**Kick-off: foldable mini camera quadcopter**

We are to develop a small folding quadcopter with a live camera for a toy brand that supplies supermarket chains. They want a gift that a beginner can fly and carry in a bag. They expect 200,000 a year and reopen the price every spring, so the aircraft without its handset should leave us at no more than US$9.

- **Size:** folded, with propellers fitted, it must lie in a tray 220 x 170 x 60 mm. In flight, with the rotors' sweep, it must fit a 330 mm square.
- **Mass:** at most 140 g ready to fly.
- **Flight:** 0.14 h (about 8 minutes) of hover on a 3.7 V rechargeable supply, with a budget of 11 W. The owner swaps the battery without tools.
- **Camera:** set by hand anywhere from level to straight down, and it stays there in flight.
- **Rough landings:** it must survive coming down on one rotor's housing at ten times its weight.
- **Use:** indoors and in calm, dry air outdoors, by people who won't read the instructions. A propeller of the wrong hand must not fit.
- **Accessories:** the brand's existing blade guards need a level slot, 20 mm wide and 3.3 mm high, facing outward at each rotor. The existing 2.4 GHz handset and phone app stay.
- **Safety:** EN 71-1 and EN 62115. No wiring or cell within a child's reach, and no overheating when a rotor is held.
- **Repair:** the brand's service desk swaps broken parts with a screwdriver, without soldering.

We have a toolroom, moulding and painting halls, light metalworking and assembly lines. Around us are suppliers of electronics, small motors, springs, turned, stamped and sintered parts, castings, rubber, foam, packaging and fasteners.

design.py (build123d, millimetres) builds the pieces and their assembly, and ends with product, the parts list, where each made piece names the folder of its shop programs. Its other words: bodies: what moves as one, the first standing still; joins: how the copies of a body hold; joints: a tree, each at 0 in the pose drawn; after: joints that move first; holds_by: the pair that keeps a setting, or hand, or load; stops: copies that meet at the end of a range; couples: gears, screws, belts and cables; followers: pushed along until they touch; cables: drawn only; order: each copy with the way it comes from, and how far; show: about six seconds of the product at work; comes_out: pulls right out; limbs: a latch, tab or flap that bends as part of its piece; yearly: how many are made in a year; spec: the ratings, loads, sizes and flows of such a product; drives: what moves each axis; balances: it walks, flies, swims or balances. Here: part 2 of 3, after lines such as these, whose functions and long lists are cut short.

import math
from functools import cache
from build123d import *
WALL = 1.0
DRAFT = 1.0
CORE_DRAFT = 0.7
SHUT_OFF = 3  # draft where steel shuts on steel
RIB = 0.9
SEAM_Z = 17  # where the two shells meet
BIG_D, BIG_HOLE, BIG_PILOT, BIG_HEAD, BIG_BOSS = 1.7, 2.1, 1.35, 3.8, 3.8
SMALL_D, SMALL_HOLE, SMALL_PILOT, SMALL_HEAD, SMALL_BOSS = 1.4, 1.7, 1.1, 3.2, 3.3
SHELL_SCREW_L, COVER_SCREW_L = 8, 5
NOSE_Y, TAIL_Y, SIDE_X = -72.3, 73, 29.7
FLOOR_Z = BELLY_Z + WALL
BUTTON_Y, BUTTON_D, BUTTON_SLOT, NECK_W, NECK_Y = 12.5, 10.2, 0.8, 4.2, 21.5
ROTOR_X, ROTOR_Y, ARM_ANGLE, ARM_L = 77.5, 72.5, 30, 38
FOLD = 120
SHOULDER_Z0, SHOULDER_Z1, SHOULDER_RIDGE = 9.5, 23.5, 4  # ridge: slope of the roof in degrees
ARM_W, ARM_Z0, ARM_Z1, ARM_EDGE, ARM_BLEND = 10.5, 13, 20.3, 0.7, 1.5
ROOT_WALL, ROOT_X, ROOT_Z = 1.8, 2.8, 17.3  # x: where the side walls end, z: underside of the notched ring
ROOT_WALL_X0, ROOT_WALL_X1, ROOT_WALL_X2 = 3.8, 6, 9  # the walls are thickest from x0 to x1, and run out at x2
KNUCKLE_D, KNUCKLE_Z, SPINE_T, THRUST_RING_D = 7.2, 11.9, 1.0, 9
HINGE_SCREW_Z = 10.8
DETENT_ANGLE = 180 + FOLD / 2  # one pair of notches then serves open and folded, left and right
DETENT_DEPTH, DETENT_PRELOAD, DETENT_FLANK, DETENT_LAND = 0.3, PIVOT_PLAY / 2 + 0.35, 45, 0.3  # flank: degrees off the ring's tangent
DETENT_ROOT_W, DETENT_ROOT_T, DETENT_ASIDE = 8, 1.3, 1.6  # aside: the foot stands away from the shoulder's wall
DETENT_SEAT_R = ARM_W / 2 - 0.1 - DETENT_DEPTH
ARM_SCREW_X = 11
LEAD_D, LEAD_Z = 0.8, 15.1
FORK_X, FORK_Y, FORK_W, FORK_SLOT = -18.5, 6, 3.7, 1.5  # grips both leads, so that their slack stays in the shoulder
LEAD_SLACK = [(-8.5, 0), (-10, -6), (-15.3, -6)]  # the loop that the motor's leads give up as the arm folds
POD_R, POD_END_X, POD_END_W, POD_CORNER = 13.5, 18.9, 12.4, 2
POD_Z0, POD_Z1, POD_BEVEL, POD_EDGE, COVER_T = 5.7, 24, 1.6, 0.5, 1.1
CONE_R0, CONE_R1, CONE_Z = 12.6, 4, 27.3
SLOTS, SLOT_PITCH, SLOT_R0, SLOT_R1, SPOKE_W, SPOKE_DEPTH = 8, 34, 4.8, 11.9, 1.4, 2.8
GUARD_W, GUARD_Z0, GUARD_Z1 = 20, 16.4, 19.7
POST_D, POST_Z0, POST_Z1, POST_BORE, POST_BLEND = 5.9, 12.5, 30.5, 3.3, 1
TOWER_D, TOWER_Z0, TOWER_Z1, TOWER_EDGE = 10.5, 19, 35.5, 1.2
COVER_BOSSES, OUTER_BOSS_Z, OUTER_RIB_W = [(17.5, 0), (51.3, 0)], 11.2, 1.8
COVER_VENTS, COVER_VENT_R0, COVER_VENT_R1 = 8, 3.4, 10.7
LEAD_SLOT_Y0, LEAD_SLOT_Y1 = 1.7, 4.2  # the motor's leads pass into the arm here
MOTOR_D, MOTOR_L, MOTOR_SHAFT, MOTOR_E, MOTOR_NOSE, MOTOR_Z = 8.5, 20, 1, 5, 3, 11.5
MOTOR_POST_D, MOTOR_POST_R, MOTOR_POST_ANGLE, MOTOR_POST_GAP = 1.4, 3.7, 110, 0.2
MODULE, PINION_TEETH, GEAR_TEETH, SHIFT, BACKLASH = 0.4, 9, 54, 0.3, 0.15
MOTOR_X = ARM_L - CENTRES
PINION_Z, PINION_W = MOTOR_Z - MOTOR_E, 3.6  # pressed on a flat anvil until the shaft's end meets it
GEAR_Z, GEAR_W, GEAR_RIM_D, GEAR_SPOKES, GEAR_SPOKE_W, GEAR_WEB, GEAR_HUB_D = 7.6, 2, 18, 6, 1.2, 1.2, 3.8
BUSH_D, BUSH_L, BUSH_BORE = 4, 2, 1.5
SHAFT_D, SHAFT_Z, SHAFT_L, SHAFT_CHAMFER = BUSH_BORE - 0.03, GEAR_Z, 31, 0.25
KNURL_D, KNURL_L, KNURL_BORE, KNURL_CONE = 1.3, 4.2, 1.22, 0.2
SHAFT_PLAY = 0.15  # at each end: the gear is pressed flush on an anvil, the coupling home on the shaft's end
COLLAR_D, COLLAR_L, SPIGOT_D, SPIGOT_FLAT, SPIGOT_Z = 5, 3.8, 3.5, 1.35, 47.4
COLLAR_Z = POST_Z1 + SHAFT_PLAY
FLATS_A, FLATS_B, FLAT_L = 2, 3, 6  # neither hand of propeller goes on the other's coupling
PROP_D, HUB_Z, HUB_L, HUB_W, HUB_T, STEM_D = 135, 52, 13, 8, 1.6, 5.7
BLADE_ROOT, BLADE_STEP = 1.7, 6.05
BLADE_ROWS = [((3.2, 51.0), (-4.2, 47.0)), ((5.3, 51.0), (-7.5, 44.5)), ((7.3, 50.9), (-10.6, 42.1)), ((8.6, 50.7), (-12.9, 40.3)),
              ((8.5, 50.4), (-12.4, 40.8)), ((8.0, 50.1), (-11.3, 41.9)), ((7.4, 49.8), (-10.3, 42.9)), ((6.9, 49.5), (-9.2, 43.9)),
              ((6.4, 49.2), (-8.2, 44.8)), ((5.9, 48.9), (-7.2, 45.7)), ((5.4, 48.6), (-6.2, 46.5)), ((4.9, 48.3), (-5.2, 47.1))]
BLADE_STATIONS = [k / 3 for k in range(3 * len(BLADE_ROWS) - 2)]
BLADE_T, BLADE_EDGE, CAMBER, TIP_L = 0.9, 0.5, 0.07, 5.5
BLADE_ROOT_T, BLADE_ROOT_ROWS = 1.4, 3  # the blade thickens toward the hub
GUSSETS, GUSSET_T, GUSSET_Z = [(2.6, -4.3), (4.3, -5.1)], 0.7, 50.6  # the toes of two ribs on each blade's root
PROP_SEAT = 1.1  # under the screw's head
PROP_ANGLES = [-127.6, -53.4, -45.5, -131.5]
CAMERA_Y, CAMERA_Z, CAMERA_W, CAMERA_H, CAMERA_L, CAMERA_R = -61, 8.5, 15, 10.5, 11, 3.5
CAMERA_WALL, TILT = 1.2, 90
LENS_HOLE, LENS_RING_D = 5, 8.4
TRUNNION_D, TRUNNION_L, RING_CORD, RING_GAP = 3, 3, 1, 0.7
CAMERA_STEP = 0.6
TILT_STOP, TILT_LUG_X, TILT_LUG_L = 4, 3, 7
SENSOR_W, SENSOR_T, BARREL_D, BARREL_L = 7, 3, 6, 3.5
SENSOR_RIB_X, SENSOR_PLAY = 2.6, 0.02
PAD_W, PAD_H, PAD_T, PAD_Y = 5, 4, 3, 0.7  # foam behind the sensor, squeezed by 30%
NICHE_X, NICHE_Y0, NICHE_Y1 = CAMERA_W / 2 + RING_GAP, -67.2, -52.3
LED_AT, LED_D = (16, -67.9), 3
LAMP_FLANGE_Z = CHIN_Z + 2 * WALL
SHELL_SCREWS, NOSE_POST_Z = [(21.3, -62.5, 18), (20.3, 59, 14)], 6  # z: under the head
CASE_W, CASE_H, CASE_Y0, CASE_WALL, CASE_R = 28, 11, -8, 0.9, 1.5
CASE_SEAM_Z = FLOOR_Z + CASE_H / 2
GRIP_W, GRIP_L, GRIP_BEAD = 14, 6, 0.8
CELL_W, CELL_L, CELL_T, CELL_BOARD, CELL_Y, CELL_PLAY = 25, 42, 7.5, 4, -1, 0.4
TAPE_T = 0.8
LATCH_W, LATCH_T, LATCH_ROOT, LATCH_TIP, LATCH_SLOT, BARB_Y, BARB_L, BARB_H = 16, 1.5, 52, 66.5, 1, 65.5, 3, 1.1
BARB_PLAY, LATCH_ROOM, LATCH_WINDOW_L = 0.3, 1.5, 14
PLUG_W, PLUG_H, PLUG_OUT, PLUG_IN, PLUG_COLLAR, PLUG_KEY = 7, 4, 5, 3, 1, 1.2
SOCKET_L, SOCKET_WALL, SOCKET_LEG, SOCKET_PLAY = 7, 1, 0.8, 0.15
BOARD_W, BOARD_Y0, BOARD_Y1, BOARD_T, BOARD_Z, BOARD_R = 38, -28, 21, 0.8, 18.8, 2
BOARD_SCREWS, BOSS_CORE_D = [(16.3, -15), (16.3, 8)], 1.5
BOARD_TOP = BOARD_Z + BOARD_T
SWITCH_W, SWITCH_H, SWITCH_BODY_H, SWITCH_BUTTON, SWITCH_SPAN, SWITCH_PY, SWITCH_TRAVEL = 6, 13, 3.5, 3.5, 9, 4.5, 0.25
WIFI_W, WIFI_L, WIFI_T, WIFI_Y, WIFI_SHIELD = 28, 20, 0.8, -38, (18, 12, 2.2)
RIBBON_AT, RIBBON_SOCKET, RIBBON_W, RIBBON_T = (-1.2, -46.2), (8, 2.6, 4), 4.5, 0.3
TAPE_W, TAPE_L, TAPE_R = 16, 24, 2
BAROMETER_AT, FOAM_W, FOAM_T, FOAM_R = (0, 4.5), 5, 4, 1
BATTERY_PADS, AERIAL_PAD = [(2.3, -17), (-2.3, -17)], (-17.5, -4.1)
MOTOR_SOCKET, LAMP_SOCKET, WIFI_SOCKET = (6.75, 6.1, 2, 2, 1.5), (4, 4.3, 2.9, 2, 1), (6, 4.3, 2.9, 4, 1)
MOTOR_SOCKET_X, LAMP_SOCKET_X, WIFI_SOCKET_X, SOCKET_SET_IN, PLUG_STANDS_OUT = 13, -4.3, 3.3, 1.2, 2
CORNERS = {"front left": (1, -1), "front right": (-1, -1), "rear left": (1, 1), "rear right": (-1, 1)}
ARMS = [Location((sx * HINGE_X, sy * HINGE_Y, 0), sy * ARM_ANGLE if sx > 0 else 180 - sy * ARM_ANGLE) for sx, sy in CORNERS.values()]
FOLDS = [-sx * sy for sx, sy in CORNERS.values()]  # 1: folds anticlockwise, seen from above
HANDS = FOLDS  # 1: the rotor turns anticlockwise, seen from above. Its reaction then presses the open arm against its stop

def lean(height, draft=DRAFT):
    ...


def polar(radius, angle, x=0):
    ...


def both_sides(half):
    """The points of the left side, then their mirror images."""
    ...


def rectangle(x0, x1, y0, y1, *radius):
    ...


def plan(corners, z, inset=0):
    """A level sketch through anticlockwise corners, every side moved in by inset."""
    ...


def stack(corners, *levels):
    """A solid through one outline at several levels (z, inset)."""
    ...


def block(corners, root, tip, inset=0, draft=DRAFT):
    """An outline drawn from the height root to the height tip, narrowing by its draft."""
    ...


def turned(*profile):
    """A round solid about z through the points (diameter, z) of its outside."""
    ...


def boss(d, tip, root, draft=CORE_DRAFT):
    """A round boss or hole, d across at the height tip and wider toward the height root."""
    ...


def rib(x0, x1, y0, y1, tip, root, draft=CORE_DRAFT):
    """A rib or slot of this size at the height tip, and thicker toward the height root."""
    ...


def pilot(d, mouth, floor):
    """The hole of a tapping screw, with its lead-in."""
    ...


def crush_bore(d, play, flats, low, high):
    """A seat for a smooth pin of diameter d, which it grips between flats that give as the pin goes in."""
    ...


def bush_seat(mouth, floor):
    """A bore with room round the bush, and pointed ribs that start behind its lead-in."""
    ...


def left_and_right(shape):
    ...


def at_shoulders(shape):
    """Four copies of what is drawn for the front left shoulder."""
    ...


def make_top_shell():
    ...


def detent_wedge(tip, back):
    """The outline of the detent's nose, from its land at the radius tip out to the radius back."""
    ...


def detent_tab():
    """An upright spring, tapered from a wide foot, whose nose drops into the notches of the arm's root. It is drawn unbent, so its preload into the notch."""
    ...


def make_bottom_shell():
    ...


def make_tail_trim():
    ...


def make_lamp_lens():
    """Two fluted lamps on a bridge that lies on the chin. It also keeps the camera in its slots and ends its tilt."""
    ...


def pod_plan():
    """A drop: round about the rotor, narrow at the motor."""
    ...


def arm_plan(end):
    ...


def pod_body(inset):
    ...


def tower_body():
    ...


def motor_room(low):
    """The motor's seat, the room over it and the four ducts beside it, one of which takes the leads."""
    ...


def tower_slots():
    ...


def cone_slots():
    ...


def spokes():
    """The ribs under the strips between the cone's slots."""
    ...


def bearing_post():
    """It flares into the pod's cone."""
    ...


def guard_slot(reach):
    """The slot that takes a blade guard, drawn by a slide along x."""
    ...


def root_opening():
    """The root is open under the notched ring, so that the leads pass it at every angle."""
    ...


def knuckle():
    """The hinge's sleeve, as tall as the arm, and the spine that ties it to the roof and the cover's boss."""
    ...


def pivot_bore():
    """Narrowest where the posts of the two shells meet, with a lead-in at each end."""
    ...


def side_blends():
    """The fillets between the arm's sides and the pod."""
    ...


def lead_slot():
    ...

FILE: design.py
@cache
def make_arm():
    roof = ARM_Z1 - WALL
    with BuildPart() as arm:
        edge = lean(ARM_Z1 - ARM_Z0)
        add(stack(arm_plan(POD_END_X + 2), (ARM_Z0, 0), (ARM_Z1 - ARM_EDGE, edge), (ARM_Z1 - 0.2, edge + 0.2), (ARM_Z1, edge + ARM_EDGE)))
        # the channel for the leads, with thicker walls where the root meets its stops
        neck, side = ARM_W / 2 - ROOT_WALL, ARM_W / 2 - WALL
        channel = [(0, side), (ROOT_X - 1, side), (ROOT_WALL_X0, neck), (ROOT_WALL_X1, neck), (ROOT_WALL_X2, side), (POD_END_X + 0.3, side)]
        room = block([*[(x, -y) for x, y in channel], *reversed(channel)], ARM_Z0, roof)
        add(room - block(rectangle(-1, ROOT_WALL_X0 + 1, -ARM_W, ARM_W), ARM_Z1, ROOT_Z), mode=Mode.SUBTRACT)
        add(root_opening(), mode=Mode.SUBTRACT)
        add(knuckle())
        add(pivot_bore(), mode=Mode.SUBTRACT)
        with BuildSketch(Plane.XY.offset(ROOT_Z)):
            for angle in (DETENT_ANGLE, -DETENT_ANGLE):  # the nose seats on the flanks, clear of the floor
                _, _, *mouth = detent_wedge(DETENT_SEAT_R, ARM_W / 2 + 0.3)
                floor = DETENT_LAND / 2 - 0.1 / math.tan(math.radians(DETENT_FLANK))
                Polygon((DETENT_SEAT_R - 0.1, floor), (DETENT_SEAT_R - 0.1, -floor), *mouth, align=None, rotation=angle)
        extrude(amount=ARM_Z1 - ROOT_Z, mode=Mode.SUBTRACT)
        # the pod, the blends round the arm, and the bosses of both covers
        add(pod_body(0))
        for half, top, flare in ((ARM_W / 2 - edge, roof, 0), (ARM_W / 2 + 0.6, ARM_Z0, SHUT_OFF)):  # under the arm, the pod's end leans the other way
            add(block(pod_plan(), POD_Z0, top, draft=-CORE_DRAFT) & block(rectangle(POD_END_X - 1, POD_END_X + 2, -half, half), top, POD_Z0, draft=-flare))
        add(side_blends())
        with BuildSketch(Plane.XZ):
            x = POD_END_X + lean(ARM_Z1 + ARM_BLEND - POD_Z0) + 0.02
            with BuildLine():
                RadiusArc((x - ARM_BLEND, ARM_Z1), (x, ARM_Z1 + ARM_BLEND), -ARM_BLEND)
                Polyline((x, ARM_Z1 + ARM_BLEND), (x + 0.3, ARM_Z1), (x - ARM_BLEND, ARM_Z1))
            make_face()
        extrude(amount=ARM_W / 2 - edge - ARM_EDGE, both=True)
        add(pod_body(WALL), mode=Mode.SUBTRACT)
        with Locations((ARM_SCREW_X, 0)):
            add(boss(SMALL_BOSS, ARM_Z0, roof + 0.2))
        with Locations(COVER_BOSSES[0]):
            add(boss(SMALL_BOSS + 0.4, POD_Z0, roof + 0.2))
        with Locations(COVER_BOSSES[1]):
            add(boss(SMALL_BOSS - 0.2, OUTER_BOSS_Z, POD_Z0))
        add(rib(ARM_L + POD_R - 0.8, ARM_L + POD_R + 0.6, -OUTER_RIB_W / 2, OUTER_RIB_W / 2, GUARD_Z0, OUTER_BOSS_Z - 1))
        # the bearing post, the motor's tower, and the webs that tie them
        with Locations((ARM_L, 0)):
            add(bearing_post())
            add(spokes())
        add(tower_body())
        add(rib(MOTOR_X + TOWER_D / 2 - 0.5, ARM_L - 2, -RIB / 2, RIB / 2, TOWER_Z0 + 1, CONE_Z) & pod_body(WALL / 2))
        add(rib(POD_END_X + 0.5, MOTOR_X - 3, -POD_END_W / 2 + 1.1, POD_END_W / 2 - 1.1, TOWER_Z0 + 1, POD_Z1) & pod_body(WALL / 2))
        add([motor_room(TOWER_Z0 - 0.1), lead_slot()], mode=Mode.SUBTRACT)
        add([tower_slots(), cone_slots()], mode=Mode.SUBTRACT)
        add(boss(SMALL_BOSS, POD_Z0, POD_Z1).moved(Location(COVER_BOSSES[1])) & pod_body(WALL / 2))
        add(guard_slot(10), mode=Mode.SUBTRACT)
        with Locations((ARM_L, 0)):
            low, high = POST_Z0 + BUSH_L, POST_Z1 - BUSH_L
            add([bush_seat(POST_Z0, low), turned((POST_BORE, low), (POST_BORE - 0.4, high)), bush_seat(POST_Z1, high)], mode=Mode.SUBTRACT)
        with Locations(*COVER_BOSSES):
            add(pilot(SMALL_PILOT, POD_Z0, POD_Z0 - COVER_T + COVER_SCREW_L + 0.8), mode=Mode.SUBTRACT)
        with Locations((ARM_SCREW_X, 0)):
            add(pilot(SMALL_PILOT, ARM_Z0, ARM_Z0 - COVER_T + COVER_SCREW_L + 1), mode=Mode.SUBTRACT)
    return arm.part


@cache
def make_arm_cover():
    """Closes the arm's channel from below; it takes none of the hinge's load."""
    half, inside = ARM_W / 2 - 0.15, ARM_W / 2 - WALL - 0.1
    with BuildPart() as cover:
        with BuildSketch(Plane.XY.offset(ARM_Z0)):
            Polygon((ROOT_X, -half), (POD_END_X - 0.2, -half), (POD_END_X - 0.2, half), (ROOT_X, half), align=None)
            Circle(KNUCKLE_D / 2 + 0.25, mode=Mode.SUBTRACT)
            with Locations((ARM_SCREW_X, 0)):
                Circle(SMALL_HOLE / 2, mode=Mode.SUBTRACT)
            with Locations(COVER_BOSSES[0]):
                Circle(SMALL_BOSS / 2 + 0.4, mode=Mode.SUBTRACT)
                Rectangle(ARM_W, SMALL_BOSS + 0.8, align=(Align.MIN, Align.CENTER), mode=Mode.SUBTRACT)
        extrude(amount=-COVER_T)
        for side in (1, -1):
            add(rib(ROOT_WALL_X2, 15, side * (inside - RIB / 2) - RIB / 2, side * (inside - RIB / 2) + RIB / 2, ARM_Z0 + 0.8, ARM_Z0))
    return cover.part


@cache
def make_gear_cover():
    with BuildPart() as cover:
        with BuildSketch(Plane.XY.offset(POD_Z0)):
            add(plan(pod_plan(), 0))
            with Locations(*COVER_BOSSES):
                Circle(SMALL_BOSS / 2 + 0.2)
                Circle(SMALL_HOLE / 2, mode=Mode.SUBTRACT)
            with Locations((ARM_L, 0)), PolarLocations(0, COVER_VENTS, 180 / COVER_VENTS):  # vents
                outer, inner = (r * math.tan(math.pi / COVER_VENTS) - SPOKE_W / 2 - 0.1 for r in (COVER_VENT_R1, COVER_VENT_R0))
                add(plan([(COVER_VENT_R0, -inner), (COVER_VENT_R1, -outer, 1), (COVER_VENT_R1, outer, 1), (COVER_VENT_R0, inner)], 0), mode=Mode.SUBTRACT)
            with Locations((MOTOR_X - 1.5, 0)):
                SlotOverall(2 * MOTOR_NOSE, 1.3 * MOTOR_NOSE, mode=Mode.SUBTRACT)
        extrude(amount=-COVER_T)
        # two posts keep the motor in its seat
        with Locations(*[polar(MOTOR_POST_R, side * MOTOR_POST_ANGLE, MOTOR_X) for side in (1, -1)]):
            add(boss(MOTOR_POST_D, MOTOR_Z - MOTOR_POST_GAP, POD_Z0))
        # two lips locate it in the pod, and a tongue shuts the slot under the leads
        with BuildSketch(Plane.XY.offset(POD_Z0)):
            with Locations((ARM_L, 0)):
                Circle(POD_R - WALL - 0.12)
                Circle(POD_R - 2 * WALL - 0.12, mode=Mode.SUBTRACT)
                Rectangle(POD_R * 0.6, 2 * POD_R, mode=Mode.INTERSECT)
        extrude(amount=1)
        add(rib(POD_END_X + 0.15, POD_END_X + 0.15 + WALL, LEAD_SLOT_Y0 + 0.25, LEAD_SLOT_Y1 - 0.25, ARM_Z0 - 0.2, POD_Z0))
    return cover.part


def spur_outline(teeth, shift, addendum):
    """Involute teeth of 20 degrees, the first one on +x."""
    alpha, pitch_r = math.radians(20), MODULE * teeth / 2
    base_r, tip_r, root_r = pitch_r * math.cos(alpha), pitch_r + MODULE * (addendum + shift), pitch_r - MODULE * (1.25 - shift)
    involute = lambda angle: math.tan(angle) - angle
    thick = MODULE * (math.pi / 2 + 2 * shift * math.tan(alpha)) - BACKLASH / 2
    half = lambda r: math.degrees(thick / 2 / pitch_r + involute(alpha) - involute(math.acos(min(base_r / r, 1))))
    start = max(base_r, root_r)
    radii = [start, (start + tip_r) / 2, tip_r]
    with BuildSketch() as outline:
        with BuildLine():
            for k in range(teeth):
                middle, following = 360 * k / teeth, 360 * (k + 1) / teeth
                for side in (-1, 1):
                    ThreePointArc(*[polar(r, middle + side * half(r)) for r in radii])
                    if root_r < start:
                        Line(polar(root_r, middle + side * half(start)), polar(start, middle + side * half(start)))
                Line(polar(tip_r, middle - half(tip_r)), polar(tip_r, middle + half(tip_r)))
                Line(polar(root_r, middle + half(start)), polar(root_r, following - half(start)))
        make_face()
    return outline.sketch


@cache
def make_pinion():
    with BuildPart() as pinion:
        extrude(spur_outline(PINION_TEETH, SHIFT, 0.9), amount=PINION_W, dir=(0, 0, 1))
        add([crush_bore(MOTOR_SHAFT, -0.03, 3, 0, PINION_W), turned((MOTOR_SHAFT - 0.2, PINION_W - 0.4), (MOTOR_SHAFT + 0.4, PINION_W))], mode=Mode.SUBTRACT)
    return pinion.part


@cache
def make_main_gear():
    hub_top = POST_Z0 - SHAFT_PLAY - GEAR_Z
    with BuildPart() as gear:
        extrude(spur_outline(GEAR_TEETH, -SHIFT, 1), amount=GEAR_W, dir=(0, 0, 1))
        add(boss(GEAR_RIM_D, 0, GEAR_W), mode=Mode.SUBTRACT)
        with BuildSketch():
            with PolarLocations(0, GEAR_SPOKES):
                Rectangle(GEAR_RIM_D / 2 + 0.3, GEAR_SPOKE_W, align=(Align.MIN, Align.CENTER))
        extrude(amount=GEAR_WEB)
        add(turned((GEAR_HUB_D, 0), (GEAR_HUB_D - 0.1, hub_top - 0.4), (GEAR_HUB_D - 0.8, hub_top)))
        add(turned((KNURL_BORE, 0), (KNURL_BORE, KNURL_L - 0.1), (BUSH_BORE + 0.1, KNURL_L + KNURL_CONE), (BUSH_BORE + 0.3, hub_top)), mode=Mode.SUBTRACT)
    return gear.part


@cache
def make_rotor_shaft():
    """Hardened and ground. Its ends are alike: knurled for the gear and the coupling, and slim enough to pass the bushes."""
    end = [(KNURL_D - 2 * SHAFT_CHAMFER, 0), (KNURL_D, SHAFT_CHAMFER), (KNURL_D, KNURL_L), (SHAFT_D, KNURL_L + KNURL_CONE)]
    with BuildPart() as shaft:
        add(turned(*end, *[(d, SHAFT_L - z) for d, z in reversed(end)]))
    return shaft.part


def spigot(flats, play, low, high):
    """The coupling's spigot with its driving flats, or with play its room in the propeller."""
    with BuildPart() as solid:
        add(boss(SPIGOT_D + 2 * play, high, low))
        with PolarLocations(0, flats):
            add(rib(SPIGOT_FLAT + play, SPIGOT_D, -SPIGOT_D, SPIGOT_D, high, high - FLAT_L - 0.3 * (not play), -CORE_DRAFT), mode=Mode.SUBTRACT)
    return solid.part


def coupling(flats):
    """Pressed on the shaft until the floor of its bore meets the shaft's end; its collar shows under the propeller's stem."""
    top, end, guide = COLLAR_Z + COLLAR_L, SHAFT_Z + SHAFT_L, SHAFT_D - 0.03
    with BuildPart() as solid:
        add(turned((COLLAR_D - 1.6, COLLAR_Z), (COLLAR_D - 0.1, COLLAR_Z + 0.4), (COLLAR_D, top)))
        add(spigot(flats, 0, top, SPIGOT_Z))
        add(turned((guide + 0.4, COLLAR_Z), (guide, COLLAR_Z + 0.3), (guide, end - KNURL_L - KNURL_CONE), (KNURL_BORE, end - KNURL_L), (KNURL_BORE, end)), mode=Mode.SUBTRACT)
        add(pilot(SMALL_PILOT, SPIGOT_Z, SPIGOT_Z + PROP_SEAT - COVER_SCREW_L - 1), mode=Mode.SUBTRACT)
    return solid.part


@cache
def make_coupling_a():
    return coupling(FLATS_A)


@cache
def make_coupling_b():
    return coupling(FLATS_B)


def camber_line(k, lift=0, edge=0):
    """Three points of the section at row k, or between two rows: its middle line, raised by lift at mid chord and by edge at both ends."""
    x, row = BLADE_ROOT + k * BLADE_STEP, min(int(k), len(BLADE_ROWS) - 2)
    front, back = (Vector(x, *a) + (Vector(x, *b) - Vector(x, *a)) * (k - row) for a, b in zip(*BLADE_ROWS[row:row + 2]))
    up = Vector(1, 0, 0).cross(front - back)
    return [front + Vector(0, 0, edge), (front + back) / 2 + up * CAMBER + up.normalized() * lift, back + Vector(0, 0, edge)]


def blade_section(k):
    thick = BLADE_T + (BLADE_ROOT_T - BLADE_T) * max(1 - k / BLADE_ROOT_ROWS, 0)
    upper, lower = (camber_line(k, side * thick / 2, side * BLADE_EDGE * thick / BLADE_T / 2) for side in (1, -1))
    return Face(Wire([Edge.make_spline(upper, parameters=[0, 1, 2]), Edge.make_line(upper[-1], lower[-1]),
                      Edge.make_spline(lower[::-1], parameters=[0, 1, 2]), Edge.make_line(lower[0], upper[0])]))


def hub_plan():
    return [(-HUB_L / 2, -1.8, 2.4), (0, -HUB_W / 2 - 0.3, 4), (HUB_L / 2, -1.8, 2.4), (HUB_L / 2, 1.8, 2.4), (0, HUB_W / 2 + 0.3, 4), (-HUB_L / 2, 1.8, 2.4)]


@cache
def blade():
    with BuildPart() as solid:
        loft([blade_section(k) for k in BLADE_STATIONS])
        with BuildSketch(Plane.XY.offset(COLLAR_Z)):
            with Locations((PROP_D / 2 - TIP_L, -0.4)):
                Rectangle(2 * TIP_L, PROP_D / 4, align=(Align.MIN, Align.CENTER))
                Ellipse(TIP_L, 6.1, mode=Mode.SUBTRACT)
        extrude(amount=HUB_Z - COLLAR_Z, mode=Mode.SUBTRACT)
    return solid.part


def root_web():
    """Fills the wedge between the hub's plate and the blade's root."""
    rows = [camber_line(k) for k in (0, 1)]
    with BuildPart() as web:
        loft([Face(Wire.make_polygon([front, middle, back, (back.X, back.Y, HUB_Z - 0.5), (front.X, front.Y, HUB_Z - 0.5)])) for front, middle, back in rows], ruled=True)
        add(stack(hub_plan(), (COLLAR_Z, -0.3), (HUB_Z - HUB_T, 0)), mode=Mode.INTERSECT)
    return web.part


def gusset(x, toe):
    """A small rib from the hub's plate down the blade's trailing side."""
    _, middle, back = camber_line((x - BLADE_ROOT) / BLADE_STEP)
    low = back.Z + (middle.Z - back.Z) * (toe - back.Y) / (middle.Y - back.Y) + 0.25
    with BuildPart() as solid:
        with BuildSketch(Plane.YZ.offset(x)):
            Polygon((toe, low), (middle.Y, middle.Z), (middle.Y, GUSSET_Z), (toe + 1.3, GUSSET_Z), (toe, low + 0.9), align=None)
        extrude(amount=GUSSET_T / 2, both=True)
    return solid.part


def propeller(flats):
    low = COLLAR_Z + COLLAR_L + 0.2
    with BuildPart() as solid:
        add(boss(STEM_D - 0.2, low, HUB_Z - 0.5))
        add(stack(hub_plan(), (HUB_Z - HUB_T, 0), (HUB_Z - 0.3, 0.05), (HUB_Z, 0.35)))
        with PolarLocations(0, 2):
            add([blade(), root_web(), *[gusset(x, toe) for x, toe in GUSSETS]])
        add(spigot(flats, 0.05, low, SPIGOT_Z), mode=Mode.SUBTRACT)
        add([boss(SMALL_HOLE, SPIGOT_Z, HUB_Z), boss(SMALL_HEAD + 0.2, SPIGOT_Z + PROP_SEAT, HUB_Z)], mode=Mode.SUBTRACT)
    return solid.part


@cache
def make_propeller_b():
    """Turns anticlockwise, seen from above."""
    return propeller(FLATS_B)


@cache
def make_propeller_a():
    """Turns clockwise, seen from above."""
    with BuildPart() as mirrored:
        add(propeller(FLATS_A))
        mirror(about=Plane.XZ, mode=Mode.REPLACE)
    return mirrored.part


def camera_plan():
    return rectangle(-CAMERA_W / 2, CAMERA_W / 2, -CAMERA_H / 2, CAMERA_H / 2, CAMERA_R)


def camera_room(inset):
    floor = CAMERA_L / 2 - inset
    return stack(camera_plan(), (0, inset), (floor - 0.7, inset + 0.05), (floor, inset + 0.7))


def camera_half(edge):
    """Half of the camera's housing, its open side on z = 0, with half of each trunnion."""
    with BuildPart() as half:
        add(block(camera_plan(), 0, CAMERA_L / 2, draft=CORE_DRAFT))
        fillet(half.faces().sort_by(Axis.Z)[-1].edges(), edge)
        with BuildSketch(Plane.YZ):
            Circle(TRUNNION_D / 2)
            Rectangle(TRUNNION_D, TRUNNION_D, align=(Align.CENTER, Align.MAX), mode=Mode.SUBTRACT)
        extrude(amount=CAMERA_W / 2 + TRUNNION_L, both=True)
        add(camera_room(CAMERA_WALL), mode=Mode.SUBTRACT)
    return half.part


@cache
def make_camera_front():
    face = CAMERA_L / 2
    with BuildPart() as front:
        add(camera_half(1))
        add(block(camera_plan(), 0, CAMERA_STEP, CAMERA_WALL / 2), mode=Mode.SUBTRACT)
        add(boss(BARREL_D + 2 * CAMERA_WALL + 0.2, face - CAMERA_WALL - 1.5, face - CAMERA_WALL / 2))
        add(turned((BARREL_D + 0.15, 0), (BARREL_D + 0.1, face - CAMERA_WALL), (LENS_HOLE, face - CAMERA_WALL), (LENS_HOLE + 1, face)), mode=Mode.SUBTRACT)
        with BuildSketch(Plane.XY.offset(face)):
            Circle(LENS_RING_D / 2)
            Circle(LENS_RING_D / 2 - 0.5, mode=Mode.SUBTRACT)
        extrude(amount=-0.2, mode=Mode.SUBTRACT)
    return front.part


@cache
def make_camera_back():
    """With the lug that ends the tilt, four ribs that hold the sensor level, the tongue of the glued joint and the ribbon's slot."""
    grip, wall, floor = SENSOR_W / 2 + SENSOR_PLAY, (CAMERA_H - CAMERA_WALL) / 2, (CAMERA_L - CAMERA_WALL) / 2
    with BuildPart() as back:
        add(camera_half(2.5))
        add(rib(-TILT_LUG_X - 1, -TILT_LUG_X + 1, TILT_STOP - 1.2, TILT_STOP - 0.03, TILT_LUG_L, CAMERA_L / 2 - 1.3))
        with BuildPart(mode=Mode.PRIVATE) as ribs:
            for x in (SENSOR_RIB_X, -SENSOR_RIB_X):
                with BuildSketch(Plane.YZ.offset(x)):
                    Polygon((grip + 0.4, 0), (wall, 0), (wall, floor - 1.5), (grip, floor - 0.3), (grip, 0.5), align=None)
                    mirror(about=Plane.YZ)
                extrude(amount=RIB / 2, both=True)
        add(ribs.part)
        add(block(camera_plan(), 0, -CAMERA_STEP, CAMERA_WALL / 2 + 0.04) - block(camera_plan(), 0, -CAMERA_STEP, CAMERA_WALL, -DRAFT))
        add(rib(-1.5, 4, -2.7, -1.7, CAMERA_L / 2 + 0.1, CAMERA_L / 2 - 2 * CAMERA_WALL), mode=Mode.SUBTRACT)
    return back.part


def case_body(inset):
    top, bevel, side = CASE_H / 2 - inset, 0.6 - inset / 3, inset + lean(CASE_H / 2)
    return stack(rectangle(-CASE_W / 2, CASE_W / 2, CASE_Y0, TAIL_Y, CASE_R), (0, inset), (top - bevel, side), (top, side + bevel))


def plug_notch():
    return rib(-PLUG_W / 2, PLUG_W / 2, CASE_Y0 - 1, CASE_Y0 + 1.5, PLUG_H / 2, -1)


def case_half():
    """Half of the battery's case, its open side on z = 0."""
    floor, side = CASE_H / 2 - CASE_WALL / 2, CASE_W / 2 - 0.7 * CASE_WALL
    front, back = CELL_Y + CELL_BOARD - CELL_PLAY, CELL_Y + CELL_L + CELL_PLAY
    with BuildPart() as half:
        add(case_body(0))
        add([case_body(CASE_WALL), plug_notch()], mode=Mode.SUBTRACT)
        # the rib behind the plug's collar
        add(rib(-PLUG_W / 2 - 2, PLUG_W / 2 + 2, CASE_Y0 + CASE_WALL + PLUG_COLLAR + 0.15, CASE_Y0 + 2 * CASE_WALL + PLUG_COLLAR + 0.15, PLUG_H / 2, floor))
        # two ribs before the pouch's shoulders, and the bulkhead that shuts its chamber off from the latch's slots
        add(left_and_right(rib(CELL_W / 2 - 2, side, front - RIB, front, 0, floor)))
        add(rib(-side, side, back, back + RIB, 0, floor))
        # half of the beaded grip by which it is drawn out
        add(block(rectangle(-GRIP_W / 2, GRIP_W / 2, TAIL_Y - CASE_WALL / 2, TAIL_Y + GRIP_L, 1), 0, CASE_WALL))
        add(block(rectangle(1 - GRIP_W / 2, GRIP_W / 2 - 1, TAIL_Y + GRIP_L - 1.3, TAIL_Y + GRIP_L - 0.1, 0.4), CASE_WALL, CASE_WALL + GRIP_BEAD, draft=5))
    return half.part


@cache
def make_battery_lid():
    inside = CASE_W / 2 - CASE_WALL - 0.08
    with BuildPart() as lid:
        add(case_half())
        for y in (CASE_Y0 + 4, LATCH_ROOT + 4):  # lips that locate it on the tray
            add(left_and_right(rib(inside - RIB, inside, y - 2, y + 2, -1.5, 0) + rib(inside - RIB, inside + 0.5, y - 2, y + 2, 0, CASE_H / 2 - CASE_WALL / 2)))
        # the stop of the latch
        add(rib(-RIB / 2, RIB / 2, BARB_Y - BARB_L - 1, BARB_Y - 0.5, LATCH_T + LATCH_ROOM - CASE_H / 2, CASE_H / 2 - CASE_WALL / 2))
    return lid.part


@cache
def make_battery_tray():
    """Its floor carries the latch, a tongue with a barb that thickens from the bulkhead on."""
    z, start = -CASE_H / 2, CELL_Y + CELL_L + CELL_PLAY + RIB
    with BuildPart() as tray:
        add(case_half())
        mirror(about=Plane.XY, mode=Mode.REPLACE)
        with BuildSketch(Plane.XY.offset(z)):
            with Locations((0, LATCH_ROOT)):
                Rectangle(LATCH_W + 2 * LATCH_SLOT, LATCH_TIP - LATCH_ROOT + LATCH_SLOT, align=(Align.CENTER, Align.MIN))
                Rectangle(LATCH_W, LATCH_TIP - LATCH_ROOT, align=(Align.CENTER, Align.MIN), mode=Mode.SUBTRACT)
        extrude(amount=CASE_WALL, mode=Mode.SUBTRACT)
        with BuildSketch(Plane.YZ):
            Polygon((start, z), (BARB_Y - BARB_L, z), (BARB_Y - 1, z - BARB_H), (BARB_Y, z - BARB_H), (BARB_Y, z), (LATCH_TIP, z), (LATCH_TIP, z + LATCH_T), (start, z + LATCH_T), align=None)
        extrude(amount=LATCH_W / 2, both=True)
    return tray.part


@cache
def make_flight_board():
    with BuildPart() as board:
        with BuildSketch():
            with Locations((0, (BOARD_Y0 + BOARD_Y1) / 2)):
                RectangleRounded(BOARD_W, BOARD_Y1 - BOARD_Y0, BOARD_R)
            with Locations(*both_sides(BOARD_SCREWS)):
                Circle(SMALL_HOLE / 2, mode=Mode.SUBTRACT)
        extrude(amount=BOARD_T)
    return board.part


@cache
def make_foam_tape():
    with BuildPart() as tape:
        with BuildSketch():
            RectangleRounded(TAPE_W, TAPE_L, TAPE_R)
        extrude(amount=TAPE_T)
    return tape.part


@cache
def make_barometer_foam():
    with BuildPart() as foam:
        with BuildSketch():
            RectangleRounded(FOAM_W, FOAM_W, FOAM_R)
        extrude(amount=FOAM_T)
    return foam.part


@cache
def make_camera_pad():
    """Sticky on both faces; it presses the lens's barrel against the camera's front. It is drawn unsqueezed."""
    with BuildPart() as pad:
        with BuildSketch():
            RectangleRounded(PAD_W, PAD_H, FOAM_R)
        extrude(amount=PAD_T)
    return pad.part


# Bought parts
UP = (Align.CENTER, Align.CENTER, Align.MIN)


@cache
def make_screw(d, length):
    """Pan-head tapping screw with a cross recess."""
    head, high = 1.9 * d, 0.8 * d
    with BuildPart() as screw:
        add(turned((0.3, -length), (d, 0.8 * d - length), (d, 0), (head, 0), (head, 0.5 * high), (0.7 * head, high)))
        with BuildSketch(Plane.XY.offset(high)):
            Rectangle(d, 0.25 * d)
            Rectangle(0.25 * d, d)
        extrude(amount=-0.6 * high, mode=Mode.SUBTRACT)
    return screw.part


@cache
def make_motor_can():
    """Shaft down: the front face lies on z = 0, and the leads leave at the top."""
    with BuildPart() as can:
        Cylinder(MOTOR_D / 2, MOTOR_L, align=UP)
        fillet(can.edges().group_by(Axis.Z)[0], 0.4)
        Cylinder(MOTOR_NOSE / 2, 1)
        with Locations((0, 0, MOTOR_L)):
            Cylinder(MOTOR_D / 2 - 0.5, 0.8, mode=Mode.SUBTRACT)
        with Locations((0, 0, -0.5)):
            Cylinder(MOTOR_SHAFT / 2 + 0.03, MOTOR_L - 1.5, align=UP, mode=Mode.SUBTRACT)
    return can.part


@cache
def make_motor_shaft():
    with BuildPart() as shaft:
        with Locations((0, 0, -MOTOR_E)):
            Cylinder(MOTOR_SHAFT / 2, MOTOR_E + MOTOR_L - 3, align=UP)
        chamfer(shaft.edges().group_by(Axis.Z)[0], 0.1)
    return shaft.part


@cache
def make_bush():
    with BuildPart() as bush:
        Cylinder(BUSH_D / 2, BUSH_L, align=UP)
        chamfer(bush.edges().filter_by(GeomType.CIRCLE), 0.15)
        Hole(BUSH_BORE / 2)
    return bush.part


@cache
def make_led():
    with BuildPart() as led:
        with Locations((0, 0, 1)):
            Cylinder(LED_D / 2, 4.2, align=UP)
        fillet(led.edges().group_by(Axis.Z)[-1], LED_D / 2 - 0.1)
        Cylinder(LED_D / 2 + 0.4, 1, align=UP)
        with Locations((1.27, 0, -2), (-1.27, 0, -2)):
            Box(0.5, 0.5, 4)
    return led.part


@cache
def make_friction_ring():
    with BuildPart() as ring:
        Torus((TRUNNION_D + RING_CORD) / 2, RING_CORD / 2)
    return ring.part


@cache
def make_camera_module():
    """It looks along +z; the barrel's front lies on z = 0."""
    with BuildPart() as module:
        with Locations((0, 0, -BARREL_L - SENSOR_T)):
            Box(SENSOR_W, SENSOR_W, SENSOR_T, align=UP)
        add(turned((BARREL_D, -BARREL_L), (BARREL_D, 0), (LENS_HOLE - 0.3, 0), (LENS_HOLE - 0.3, 0.4), (2.6, 0.4), (2.2, 0.1), (1, 0.3)))
    return module.part


@cache
def make_wifi_module():
    with BuildPart() as module:
        Box(WIFI_W, WIFI_L, WIFI_T, align=UP)
        with Locations((0, 0, WIFI_T)):
            Box(*WIFI_SHIELD, align=UP)
    return module.part


@cache
def make_ribbon_socket():
    """Stands on the WiFi module and takes the ribbon from above."""
    with BuildPart() as socket:
        Box(*RIBBON_SOCKET, align=UP)
        with Locations((0, 0, 1)):
            Box(RIBBON_W + 0.1, RIBBON_T + 0.1, RIBBON_SOCKET[2], align=UP, mode=Mode.SUBTRACT)
    return socket.part


@cache
def make_cell():
    """The pouch, with its protection board under tape at y = 0."""
    with BuildPart() as cell:
        with Locations((0, (CELL_L + CELL_BOARD) / 2, 0)):
            Box(CELL_W, CELL_L - CELL_BOARD, CELL_T, align=UP)
        fillet(cell.edges().filter_by(Axis.Y), 0.3 * CELL_T)
        with Locations((0, CELL_BOARD / 2, CELL_T / 2)):
            Box(CELL_W - 5, CELL_BOARD, 0.8 * CELL_T)
    return cell.part


def plug_keys(play):
    """The two upper corners that the plug lacks and the socket fills."""
    x, z, key = PLUG_W / 2 + 0.2, PLUG_H / 2 + 0.2, PLUG_KEY + 0.4 - play
    with BuildPart() as keys:
        with BuildSketch(Plane.XZ):
            Polygon((x, z), (x - key, z), (x, z - key), align=None)
            mirror(about=Plane.YZ)
        extrude(amount=PLUG_OUT + 0.2)
    return keys.part


@cache
def make_battery_plug():
    """It points to -y from the case's front face at y = 0; two cut corners key it."""
    with BuildPart() as plug:
        with Locations((0, -PLUG_OUT, 0)):
            Box(PLUG_W, PLUG_OUT + CASE_WALL + PLUG_IN, PLUG_H, align=(Align.CENTER, Align.MIN, Align.CENTER))
        chamfer(plug.faces().sort_by(Axis.Y)[0].edges(), 0.6)
        add(plug_keys(0), mode=Mode.SUBTRACT)
        with Locations((0, CASE_WALL + 0.08 + PLUG_COLLAR / 2, 0)):
            Box(PLUG_W + 2, PLUG_COLLAR, PLUG_H + 2)
        with BuildSketch(Plane.XZ):
            with GridLocations(2.5, 0, 2, 1):
                Circle(0.5)
        extrude(amount=PLUG_OUT, mode=Mode.SUBTRACT)
    return plug.part


@cache
def make_battery_socket():
    """Its mouth lies on y = 0. It hangs on two legs from the flight board; its collar stands between the two end walls of the bay, which take the plugging force."""
    mouth, top = CASE_Y0 - 0.1, BOARD_Z - CASE_SEAM_Z
    with BuildPart() as socket:
        Box(PLUG_W + 2 * SOCKET_WALL, SOCKET_L, PLUG_H + 2 * SOCKET_WALL, align=(Align.CENTER, Align.MAX, Align.CENTER))
        with Locations((0, -1.8, 0)):
            Box(PLUG_W + 2 * SOCKET_WALL + 2, 1.2, PLUG_H + 2 * SOCKET_WALL + 2)
        Box(PLUG_W + 0.2, 2 * PLUG_OUT + 0.2, PLUG_H + 0.2, mode=Mode.SUBTRACT)
        add(plug_keys(0.15))
        with BuildSketch(Plane.XZ.offset(1)):
            with GridLocations(2.5, 0, 2, 1):
                Circle(0.45)
        extrude(amount=PLUG_OUT)
        for x, y in BATTERY_PADS:  # the legs go on through the board's plated holes, but are drawn up to its underside
            back, half = y - mouth, SOCKET_LEG / 2
            with BuildSketch(Plane.YZ.offset(x)):
                Polygon((-SOCKET_L, -half), (-SOCKET_L, half), (back + half, half), (back + half, top), (back - half, top), (back - half, -half), align=None)
            extrude(amount=half, both=True)
    return socket.part


@cache
def make_socket(width, depth, height, poles, pitch):
    """Stands on the board, its mouth on y = 0 toward -y, keyed by a slot in its roof."""
    with BuildPart() as socket:
        Box(width, depth, height, align=(Align.CENTER, Align.MIN, Align.MIN))
        with Locations((0, 0, height / 2)):
            Box(pitch * (poles + 0.9), 2 * (depth - 1.2), height - 1.2, mode=Mode.SUBTRACT)
        with Locations((0, 0, height)):
            Box(pitch, depth, 1.4, mode=Mode.SUBTRACT)
        with Locations((0, depth + 0.5, 0)), GridLocations(pitch, 0, poles, 1):
            Box(0.25 * pitch, 1, 0.2, align=UP)
    return socket.part


@cache
def make_plug(width, depth, height, poles, pitch):
    with BuildPart() as plug:
        with Locations((0, -PLUG_STANDS_OUT, height / 2)):
            Box(pitch * (poles + 0.9) + 0.04, PLUG_STANDS_OUT + depth - 1.2, height - 1.2, align=(Align.CENTER, Align.MIN, Align.CENTER))
            Box(pitch * (poles + 0.9) + 1, 0.8, height - 1.2, align=(Align.CENTER, Align.MIN, Align.CENTER))
        with Locations((0, 0, height - 0.4)):
            Box(pitch - 0.2, depth / 2, 0.6)
    return plug.part


@cache
def make_switch_body():
    side = SWITCH_W / 2
    leg = [(side - 0.3, 1), (side - 0.3, 1.3), (side + 0.7, 1.3), (side + 0.7, 0.3), (SWITCH_SPAN / 2, 0.3), (SWITCH_SPAN / 2, 0), (side + 0.4, 0), (side + 0.4, 1)]
    with BuildPart() as body:
        Box(SWITCH_W, SWITCH_W, SWITCH_BODY_H, align=UP)
        with Locations((0, 0, SWITCH_BODY_H)):
            Cylinder(SWITCH_BUTTON / 2 + 0.1, 2.6, mode=Mode.SUBTRACT)
        for y in (-SWITCH_PY / 2, SWITCH_PY / 2):
            with BuildSketch(Plane.XZ.offset(y)):
                Polygon(*leg[::-1], align=None)
                mirror(about=Plane.YZ)
            extrude(amount=0.35, both=True)
    return body.part


@cache
def make_switch_button():
    with BuildPart() as button:
        with Locations((0, 0, SWITCH_BODY_H - 0.8)):
            Cylinder(SWITCH_BUTTON / 2, SWITCH_H - SWITCH_BODY_H + 0.8, align=UP)
        chamfer(button.faces().sort_by(Axis.Z)[-1].edges(), 0.15)
    return button.part


# Where the copies stand
ROTORS = [Location((sx * ROTOR_X, sy * ROTOR_Y, 0), angle) for (sx, sy), angle in zip(CORNERS.values(), PROP_ANGLES)]
FROM_BELOW = Rotation(180, 0, 0)
CAMERA_FRONT = Location((0, CAMERA_Y, CAMERA_Z), (90, 0, 0))
CAMERA_BACK = CAMERA_FRONT * Rotation(0, 180, 0)
CASE = Location((0, 0, CASE_SEAM_Z))
CELL_Z = FLOOR_Z + CASE_WALL + TAPE_T
WIFI_TOP = FLOOR_Z + TAPE_T + WIFI_T
FRONT_MOUTH, REAR_MOUTH = BOARD_Y0 + SOCKET_SET_IN, BOARD_Y1 - SOCKET_SET_IN
MOTOR_SOCKETS = [Location((sx * MOTOR_SOCKET_X, REAR_MOUTH if sy > 0 else FRONT_MOUTH, BOARD_TOP), 90 + 90 * sy) for sx, sy in CORNERS.values()]
LAMP_SOCKET_AT, WIFI_SOCKET_AT = (Location((x, FRONT_MOUTH, BOARD_TOP)) for x in (LAMP_SOCKET_X, WIFI_SOCKET_X))
SWITCH_AT = Location((0, BUTTON_Y, BOARD_TOP))

if __name__ == "__main__":
    small_screw, shell_screw = make_screw(SMALL_D, COVER_SCREW_L), make_screw(BIG_D, SHELL_SCREW_L)
    assembly = Compound(children=[
        Location() * make_bottom_shell(),  # Bottom shell-1
        Location() * make_top_shell(),  # Top shell-1
        Location() * make_tail_trim(),  # Tail trim-1
        Location() * make_lamp_lens(),  # Lamp lens-1
        *[Pos(x, y, LAMP_FLANGE_Z + 1) * FROM_BELOW * make_led() for x, y in both_sides([LED_AT])],  # LED

        *[arm * Pos(0, 0, HINGE_SCREW_Z) * FROM_BELOW * shell_screw for arm in ARMS],  # Hinge screw
        *[Pos(*at) * FROM_BELOW * shell_screw for at in both_sides(SHELL_SCREWS)],  # Shell screw
        *[arm * make_arm() for arm in ARMS],  # Arm
        *[arm * make_arm_cover() for arm in ARMS],  # Arm cover
        *[arm * Pos(ARM_SCREW_X, 0, ARM_Z0 - COVER_T) * FROM_BELOW * small_screw for arm in ARMS],  # Arm screw
        *[arm * make_gear_cover() for arm in ARMS],  # Gear cover
        *[arm * Pos(x, y, POD_Z0 - COVER_T) * FROM_BELOW * small_screw for arm in ARMS for x, y in COVER_BOSSES],  # Cover screw
        *[arm * Pos(ARM_L, 0, z) * make_bush() for arm in ARMS for z in (POST_Z0, POST_Z1 - BUSH_L)],  # Bush
        *[arm * Pos(MOTOR_X, 0, MOTOR_Z) * make_motor_can() for arm in ARMS],  # Motor can
        *[arm * Pos(MOTOR_X, 0, MOTOR_Z) * make_motor_shaft() for arm in ARMS],  # Motor shaft
        *[arm * Pos(MOTOR_X, 0, PINION_Z) * make_pinion() for arm in ARMS],  # Pinion
        *[arm * Location((ARM_L, 0, GEAR_Z), 180 / GEAR_TEETH) * make_main_gear() for arm in ARMS],  # Main gear
        *[rotor * Pos(0, 0, SHAFT_Z) * make_rotor_shaft() for rotor in ROTORS],  # Rotor shaft
        *[rotor * make_coupling_a() for rotor, hand in zip(ROTORS, HANDS) if hand < 0],  # Coupling A
        *[rotor * make_coupling_b() for rotor, hand in zip(ROTORS, HANDS) if hand > 0],  # Coupling B
        *[rotor * make_propeller_a() for rotor, hand in zip(ROTORS, HANDS) if hand < 0],  # Propeller A
        *[rotor * make_propeller_b() for rotor, hand in zip(ROTORS, HANDS) if hand > 0],  # Propeller B
        *[rotor * Pos(0, 0, SPIGOT_Z + PROP_SEAT) * small_screw for rotor in ROTORS],  # Propeller screw
        CAMERA_FRONT * make_camera_front(),  # Camera front-1
        CAMERA_BACK * make_camera_back(),  # Camera back-1
        CAMERA_FRONT * Pos(0, 0, CAMERA_L / 2 - CAMERA_WALL) * make_camera_module(),  # Camera module-1
        CAMERA_FRONT * Pos(0, PAD_Y, CAMERA_WALL - CAMERA_L / 2) * make_camera_pad(),  # Camera pad-1
        *[Location((side * (CAMERA_W + RING_GAP) / 2, CAMERA_Y, CAMERA_Z), (0, 90, 0)) * make_friction_ring() for side in (1, -1)],  # Friction ring
        Pos(0, 0, BOARD_Z) * make_flight_board(),  # Flight board-1
        *[Pos(x, y, BOARD_TOP) * small_screw for x, y in both_sides(BOARD_SCREWS)],  # Board screw
        Pos(*BAROMETER_AT, BOARD_TOP) * make_barometer_foam(),  # Barometer foam-1
        SWITCH_AT * make_switch_body(),  # Switch body-1
        SWITCH_AT * make_switch_button(),  # Switch button-1
        *[place * make_socket(*MOTOR_SOCKET) for place in MOTOR_SOCKETS],  # Motor socket
        *[place * make_plug(*MOTOR_SOCKET) for place in MOTOR_SOCKETS],  # Motor plug
        LAMP_SOCKET_AT * make_socket(*LAMP_SOCKET),  # Lamp socket-1
        LAMP_SOCKET_AT * make_plug(*LAMP_SOCKET),  # Lamp plug-1
        WIFI_SOCKET_AT * make_socket(*WIFI_SOCKET),  # WiFi socket-1
        WIFI_SOCKET_AT * make_plug(*WIFI_SOCKET),  # WiFi plug-1
        Location((0, WIFI_Y, FLOOR_Z), 90) * make_foam_tape(),  # Foam tape-1
        Pos(0, WIFI_Y, FLOOR_Z + TAPE_T) * make_wifi_module(),  # WiFi module-1
        Pos(*RIBBON_AT, WIFI_TOP) * make_ribbon_socket(),  # Ribbon socket-1
        CASE * Pos(0, CASE_Y0 - 0.1, 0) * make_battery_socket(),  # Battery socket-1
        CASE * make_battery_tray(),  # Battery tray-1
        CASE * make_battery_lid(),  # Battery lid-1
        CASE * Pos(0, CASE_Y0, 0) * make_battery_plug(),  # Battery plug-1
        Pos(0, CELL_Y + (CELL_L + CELL_BOARD) / 2, CELL_Z - TAPE_T) * make_foam_tape(),  # Foam tape-2
        Pos(0, CELL_Y, CELL_Z) * make_cell(),  # Battery cell-1
    ])


def point(place, *xyz):
    return (place * Pos(*xyz)).position


def cable(d, finish, *corners):
    """A lead along straight runs between corners (body, point), bent round each of them."""
    points, radius = [Vector(p) for _, p in corners], 3.1 * d
    ways = [(b - a).normalized() for a, b in zip(points, points[1:])]
    through = [[corners[0][0], points[0], ways[0]]]
    for (body, _), corner, before, after in zip(corners[1:], points[1:], ways, ways[1:]):
        reach = radius * math.tan(math.radians(before.get_angle(after)) / 2)
        through += [[body, corner - before * reach, before], [body, corner + after * reach, after]]
    through.append([corners[-1][0], points[-1], ways[-1]])
    kept = [row for row, last in zip(through, [None, *through]) if not last or (row[1] - last[1]).length > 0.2]
    return {"d": d, "finish": finish, "through": [[body, list(p), list(way)] for body, p, way in kept]}


def plug_pole(place, socket, pole, out=0):
    """Where a lead enters its plug, or a point so far in front of it."""
    _, _, height, poles, pitch = socket
    return point(place, pitch * (pole - (poles - 1) / 2), -PLUG_STANDS_OUT - out, height / 2)


def motor_lead(k, pole):
    """Over the motor's back, down a duct, along the arm, round the knuckle, and in a loop through the shoulder and its fork to the plug."""
    name, arm, duct = f"{list(CORNERS)[k]} arm", ARMS[k], ARMS[k] * Location((MOTOR_X, 0, 0), 135)
    beside, level, over = 0.84 * pole - 0.42, LEAD_Z + 0.42 - 0.84 * pole, MOTOR_Z + MOTOR_L + 2.4
    down, side, round_knuckle = MOTOR_D / 2 + 0.5, (LEAD_SLOT_Y0 + LEAD_SLOT_Y1) / 2 + 0.15, KNUCKLE_D / 2 + LEAD_D
    colours = ("white", "black") if HANDS[k] > 0 else ("red", "blue")
    return cable(LEAD_D, f"{colours[pole]} pvc",
                 (name, point(duct, -0.3, beside, MOTOR_Z + MOTOR_L - 0.4)), (name, point(duct, -0.3, beside, over)), (name, point(duct, down, beside, over)),
                 (name, point(duct, down, beside, level)), (name, point(arm, POD_END_X - 2, side, level)), (name, point(arm, ROOT_WALL_X0, ARM_W / 2 - ROOT_WALL - 0.6, level)),
                 (name, point(arm, -0.2, round_knuckle + 0.5, level)),
                 *[("frame", point(arm, x, y * FOLDS[k], level)) for x, y in LEAD_SLACK],
                 *[("frame", point(arm, FORK_X + x, FORK_Y * FOLDS[k] + (pole - 0.5) * (FORK_SLOT - LEAD_D), LEAD_Z)) for x in (3.2, -3.2)],
                 ("frame", plug_pole(MOTOR_SOCKETS[k], MOTOR_SOCKET, pole, 5)), ("frame", plug_pole(MOTOR_SOCKETS[k], MOTOR_SOCKET, pole)))


def lamp_leg(side, pole, face):
    """Where a lead is soldered to an LED's leg: on its rear face (1) or its front face (-1)."""
    return Vector(side * LED_AT[0] + 2.54 * pole - 1.27, LED_AT[1] + 0.25 * face, LAMP_FLANGE_Z + 4.2)


def lamp_lead(pole):
    """From the plug, whose crimps take one lead each, to the right LED."""
    leg = lamp_leg(-1, pole, 1)
    return cable(0.6, ("red pvc", "black pvc")[pole], *[("frame", p) for p in (
        plug_pole(LAMP_SOCKET_AT, LAMP_SOCKET, pole), plug_pole(LAMP_SOCKET_AT, LAMP_SOCKET, pole, 12), leg + Vector(0, 12, 0), leg)])


def lamp_link(pole):
    """On from the right LED to the left one, along the inside of the nose."""
    right, left = (lamp_leg(side, pole, -1) - Vector(0, 0, pole) for side in (-1, 1))
    ahead = Vector(0, -2.2, 0)
    return cable(0.6, ("red pvc", "black pvc")[pole], *[("frame", p) for p in (right, right + ahead, left + ahead, left)])


def wifi_lead(pole):
    start, bend = (plug_pole(WIFI_SOCKET_AT, WIFI_SOCKET, pole, out) for out in (0, 5))
    pad = Vector(start.X, WIFI_Y + WIFI_L / 2 - 2, WIFI_TOP)
    return cable(0.6, ("red pvc", "black pvc", "yellow pvc", "white pvc")[pole], *[("frame", p) for p in (start, bend, pad + Vector(0, 0, 5), pad)])


def cell_lead(pole):
    pin = 1.25 - 2.5 * pole
    return cable(1.5, ("red silicone", "black silicone")[pole], ("battery", (pin, CELL_Y, CASE_SEAM_Z)), ("battery", (pin, CASE_Y0 + CASE_WALL + PLUG_IN, CASE_SEAM_Z)))


def camera_ribbon():
    """From the sensor's back, in a loop over the niche's wall, down into its socket."""
    back, gap, low, over = CAMERA_Y + SENSOR_T + BARREL_L - CAMERA_L / 2 + CAMERA_WALL, NICHE_Y1 - 1.2, CAMERA_Z - 2.2, SEAM_Z + 2
    x, y = RIBBON_AT
    return cable(RIBBON_T, "amber polyimide", ("camera", (x, back, low)), ("camera", (x, gap, low)), ("frame", (x, gap, over)), ("frame", (x, y, over)), ("frame", (x, y, WIFI_TOP + 1)))


def aerial(x, y, z, rise, aside, way):
    """A quarter wave at 2.4 GHz, ahead of the battery's bay."""
    return cable(0.6, "white pvc", ("frame", (x, y, z)), ("frame", (x, y, z + rise)), ("frame", (x + aside, y + 28 * way, z + rise)))


def made(folder, material, finish, **more):
    return {"folder": folder, "material": material, "finish": finish, **more}


def bought(name, material, finish, grams):
    return {"bought": name, "material": material, "finish": finish, "grams": grams}


def put(*copies, way, travel):
    return {"put": list(copies), "from": list(way), "travel": travel}


def numbered(name, count):
    return [f"{name}-{k + 1}" for k in range(count)]


def detent_limb(k):
    """The detent's spring bends outward about its root in the shoulder's floor."""
    tab, root = ARMS[k] * Rotation(0, 0, FOLDS[k] * DETENT_ANGLE), SHOULDER_Z0 + WALL
    box = at_shoulders(detent_tab())[k].split(Plane.XY.offset(root + 3)).bounding_box()  # clear of the shoulder's wall
    at = point(tab, ARM_W / 2 + DETENT_ROOT_T / 2, 0, root + 1)
    return {"name": f"{list(CORNERS)[k]} detent", "of": "Bottom shell-1", "box": [[box.min.X, box.min.Y, root + 1.5], [box.max.X, box.max.Y, box.max.Z + 0.1]],
            "at": list(at), "axis": list(point(tab, ARM_W / 2 + DETENT_ROOT_T / 2, 1, root + 1) - at), "range": [0, 6]}


def arm_steps(n):
    return [
        {"group": f"motor {n}", "steps": [{"put": [f"Motor can-{n}", f"Motor shaft-{n}"]}, put(f"Pinion-{n}", way=BELOW, travel=8)]},
        {"group": f"gear {n}", "steps": [{"put": [f"Rotor shaft-{n}"]}, put(f"Main gear-{n}", way=BELOW, travel=8)]},
        {"group": f"arm {n}", "steps": [
            {"put": [f"Arm-{n}"]}, put(f"Bush-{2 * n - 1}", way=BELOW, travel=12), put(f"Bush-{2 * n}", way=ABOVE, travel=10),
            put(f"@motor {n}", way=BELOW, travel=30), put(f"@gear {n}", way=BELOW, travel=36), put(COUPLINGS[n - 1], way=ABOVE, travel=12),
            put(f"Arm cover-{n}", way=BELOW, travel=12), put(f"Arm screw-{n}", way=BELOW, travel=14),
            put(f"Gear cover-{n}", way=BELOW, travel=12), put(f"Cover screw-{2 * n - 1}", f"Cover screw-{2 * n}", way=BELOW, travel=8)]}]


ABOVE, BELOW, AHEAD, BEHIND = (0, 0, 1), (0, 0, -1), (0, -1, 0), (0, 1, 0)
BLACK, BLADE_BLACK = "#303134 plastic", "#3c3d40 plastic"
NUMBERS = {name: k + 1 for k, name in enumerate(CORNERS)}
PROPELLERS = dict(zip(CORNERS, ["Propeller B-1", "Propeller A-1", "Propeller A-2", "Propeller B-2"]))
COUPLINGS = [name.replace("Propeller", "Coupling") for name in PROPELLERS.values()]
MOTOR = "brushed coreless motor 8520, can 8.5 x 20, 3.7 V, 2.2 A, 46000 rpm free, winding 0.54 ohm"
SWITCH = "tactile switch 6 x 6 x 13, surface mount, 2.6 N"
SMALL_SCREW = {"bought": f"TAPPING {SMALL_D}x{COVER_SCREW_L}", "finish": "blackened steel"}
SHELL_SCREW = {"bought": f"TAPPING {BIG_D}x{SHELL_SCREW_L}", "finish": "blackened steel"}
ROTOR_TORQUE, ROTOR_PEAK, ROTOR_RPM = 0.005, 0.0085, 6200  # at 1.3 A, at 2.2 A, and the speed at 1.3 A and 3.7 V
LATCH_LIFT = 6
STOWED = [(40 - angle + 90) % 180 - 90 for angle in PROP_ANGLES]  # turns that lay all blades side by side for folding


def folded(share):
    """The arms so far folded, while the blades keep their heading."""
    moves = {f"{name} fold": share * FOLD for name in CORNERS}
    return moves | {f"{name} rotor": hand * (turn - share * FOLD * fold) for name, hand, turn, fold in zip(CORNERS, HANDS, STOWED, FOLDS)}


product = {
    "name": "Folding camera quadcopter drone",
    "yearly": 200000,
    "balances": True,
    "pieces": {
        "Bottom shell": made("bottom_shell", "ABS", BLACK),
        "Top shell": made("top_shell", "ABS", BLACK),
        "Tail trim": made("tail_trim", "ABS", "#e4e5e7 paint"),
        "Lamp lens": made("lamp_lens", "PC", "smoke grey clear"),
        "Arm": made("arm", "ABS", BLACK),
        "Arm cover": made("arm_cover", "ABS", BLACK),
        "Gear cover": made("gear_cover", "ABS", BLACK),
        "Pinion": made("pinion", "PA6", "white plastic"),
        "Main gear": made("main_gear", "acetal (POM)", "white plastic"),
        "Rotor shaft": made("rotor_shaft", "stainless steel 420", "steel"),
        "Coupling A": made("coupling_a", "acetal (POM)", "white plastic"),
        "Coupling B": made("coupling_b", "acetal (POM)", "white plastic"),
        "Propeller A": made("propeller_a", "PP", BLADE_BLACK),
        "Propeller B": made("propeller_b", "PP", BLADE_BLACK),
        "Camera front": made("camera_front", "ABS", BLACK),
        "Camera back": made("camera_back", "ABS", BLACK),
        "Battery tray": made("battery_tray", "ABS", BLACK),
        "Battery lid": made("battery_lid", "ABS", BLACK),
        "Flight board": made("flight_board", "FR4", "green"),
        "Foam tape": made("foam_tape", "foam", "grey foam"),
        "Barometer foam": made("barometer_foam", "foam", "black foam"),
        "Camera pad": made("camera_pad", "foam", "black foam"),
        "Motor can": bought(MOTOR, "steel, nickel plated", "nickel", 4.8),
        "Motor shaft": bought(MOTOR, "stainless steel", "steel", 0.18),
        "Bush": bought("sintered bronze bush 1.5 x 4 x 2, soaked in a PAO oil that ABS bears", "sintered bronze", "bronze", 0.15),
        "LED": {"bought": "LED 3", "finish": "clear"},
        "Friction ring": {"bought": f"ORING {TRUNNION_D}x{RING_CORD}", "material": "rubber NBR", "finish": "black rubber"},
        "Camera module": bought("camera module 7 x 7, 2 MP, 720p wide angle, with ribbon, 3.3 V 0.3 W", "plastic and glass", "black plastic", 0.6),
        "WiFi module": bought("WiFi video module 2.4 GHz, 28 x 20, 3.7 V 1 W, with wire aerial", "FR4", "blue", 2.4),
        "Ribbon socket": bought("FPC socket, 8 poles, pitch 0.5, top entry", "PA6", "white plastic", 0.08),
        "Battery cell": bought("lithium polymer pouch cell 752540, 3.7 V, 0.6 Ah, 20C, with protection board and thermistor", "foil pouch, lithium polymer", "silver foil", 15),
        "Battery plug": bought("keyed battery plug, 2 poles, pitch 2.5, 10 A", "PA6", "white plastic", 0.3),
        "Battery socket": bought("keyed battery socket, 2 poles, pitch 2.5, 10 A, board mount on long angled legs", "PA6", "white plastic", 0.45),
        "Switch body": bought(SWITCH, "pa6", "black plastic", 0.25),
        "Switch button": bought(SWITCH, "pom", "grey plastic", 0.13),
        "Motor socket": bought("socket Molex Pico-Lock 1.5, 2 poles, side entry, 3.5 A", "PA6", "black plastic", 0.12),
        "Motor plug": bought("plug Molex Pico-Lock 1.5, 2 poles, 3.5 A", "PA6", "black plastic", 0.05),
        "Lamp socket": bought("socket JST SH, 2 poles, side entry", "PA6", "white plastic", 0.05),
        "Lamp plug": bought("plug JST SH, 2 poles", "PA6", "white plastic", 0.03),
        "WiFi socket": bought("socket JST SH, 4 poles, side entry", "PA6", "white plastic", 0.08),
        "WiFi plug": bought("plug JST SH, 4 poles", "PA6", "white plastic", 0.05),
        **dict.fromkeys(("Hinge screw", "Shell screw"), SHELL_SCREW),
        **dict.fromkeys(("Arm screw", "Cover screw", "Propeller screw", "Board screw"), SMALL_SCREW),
    },
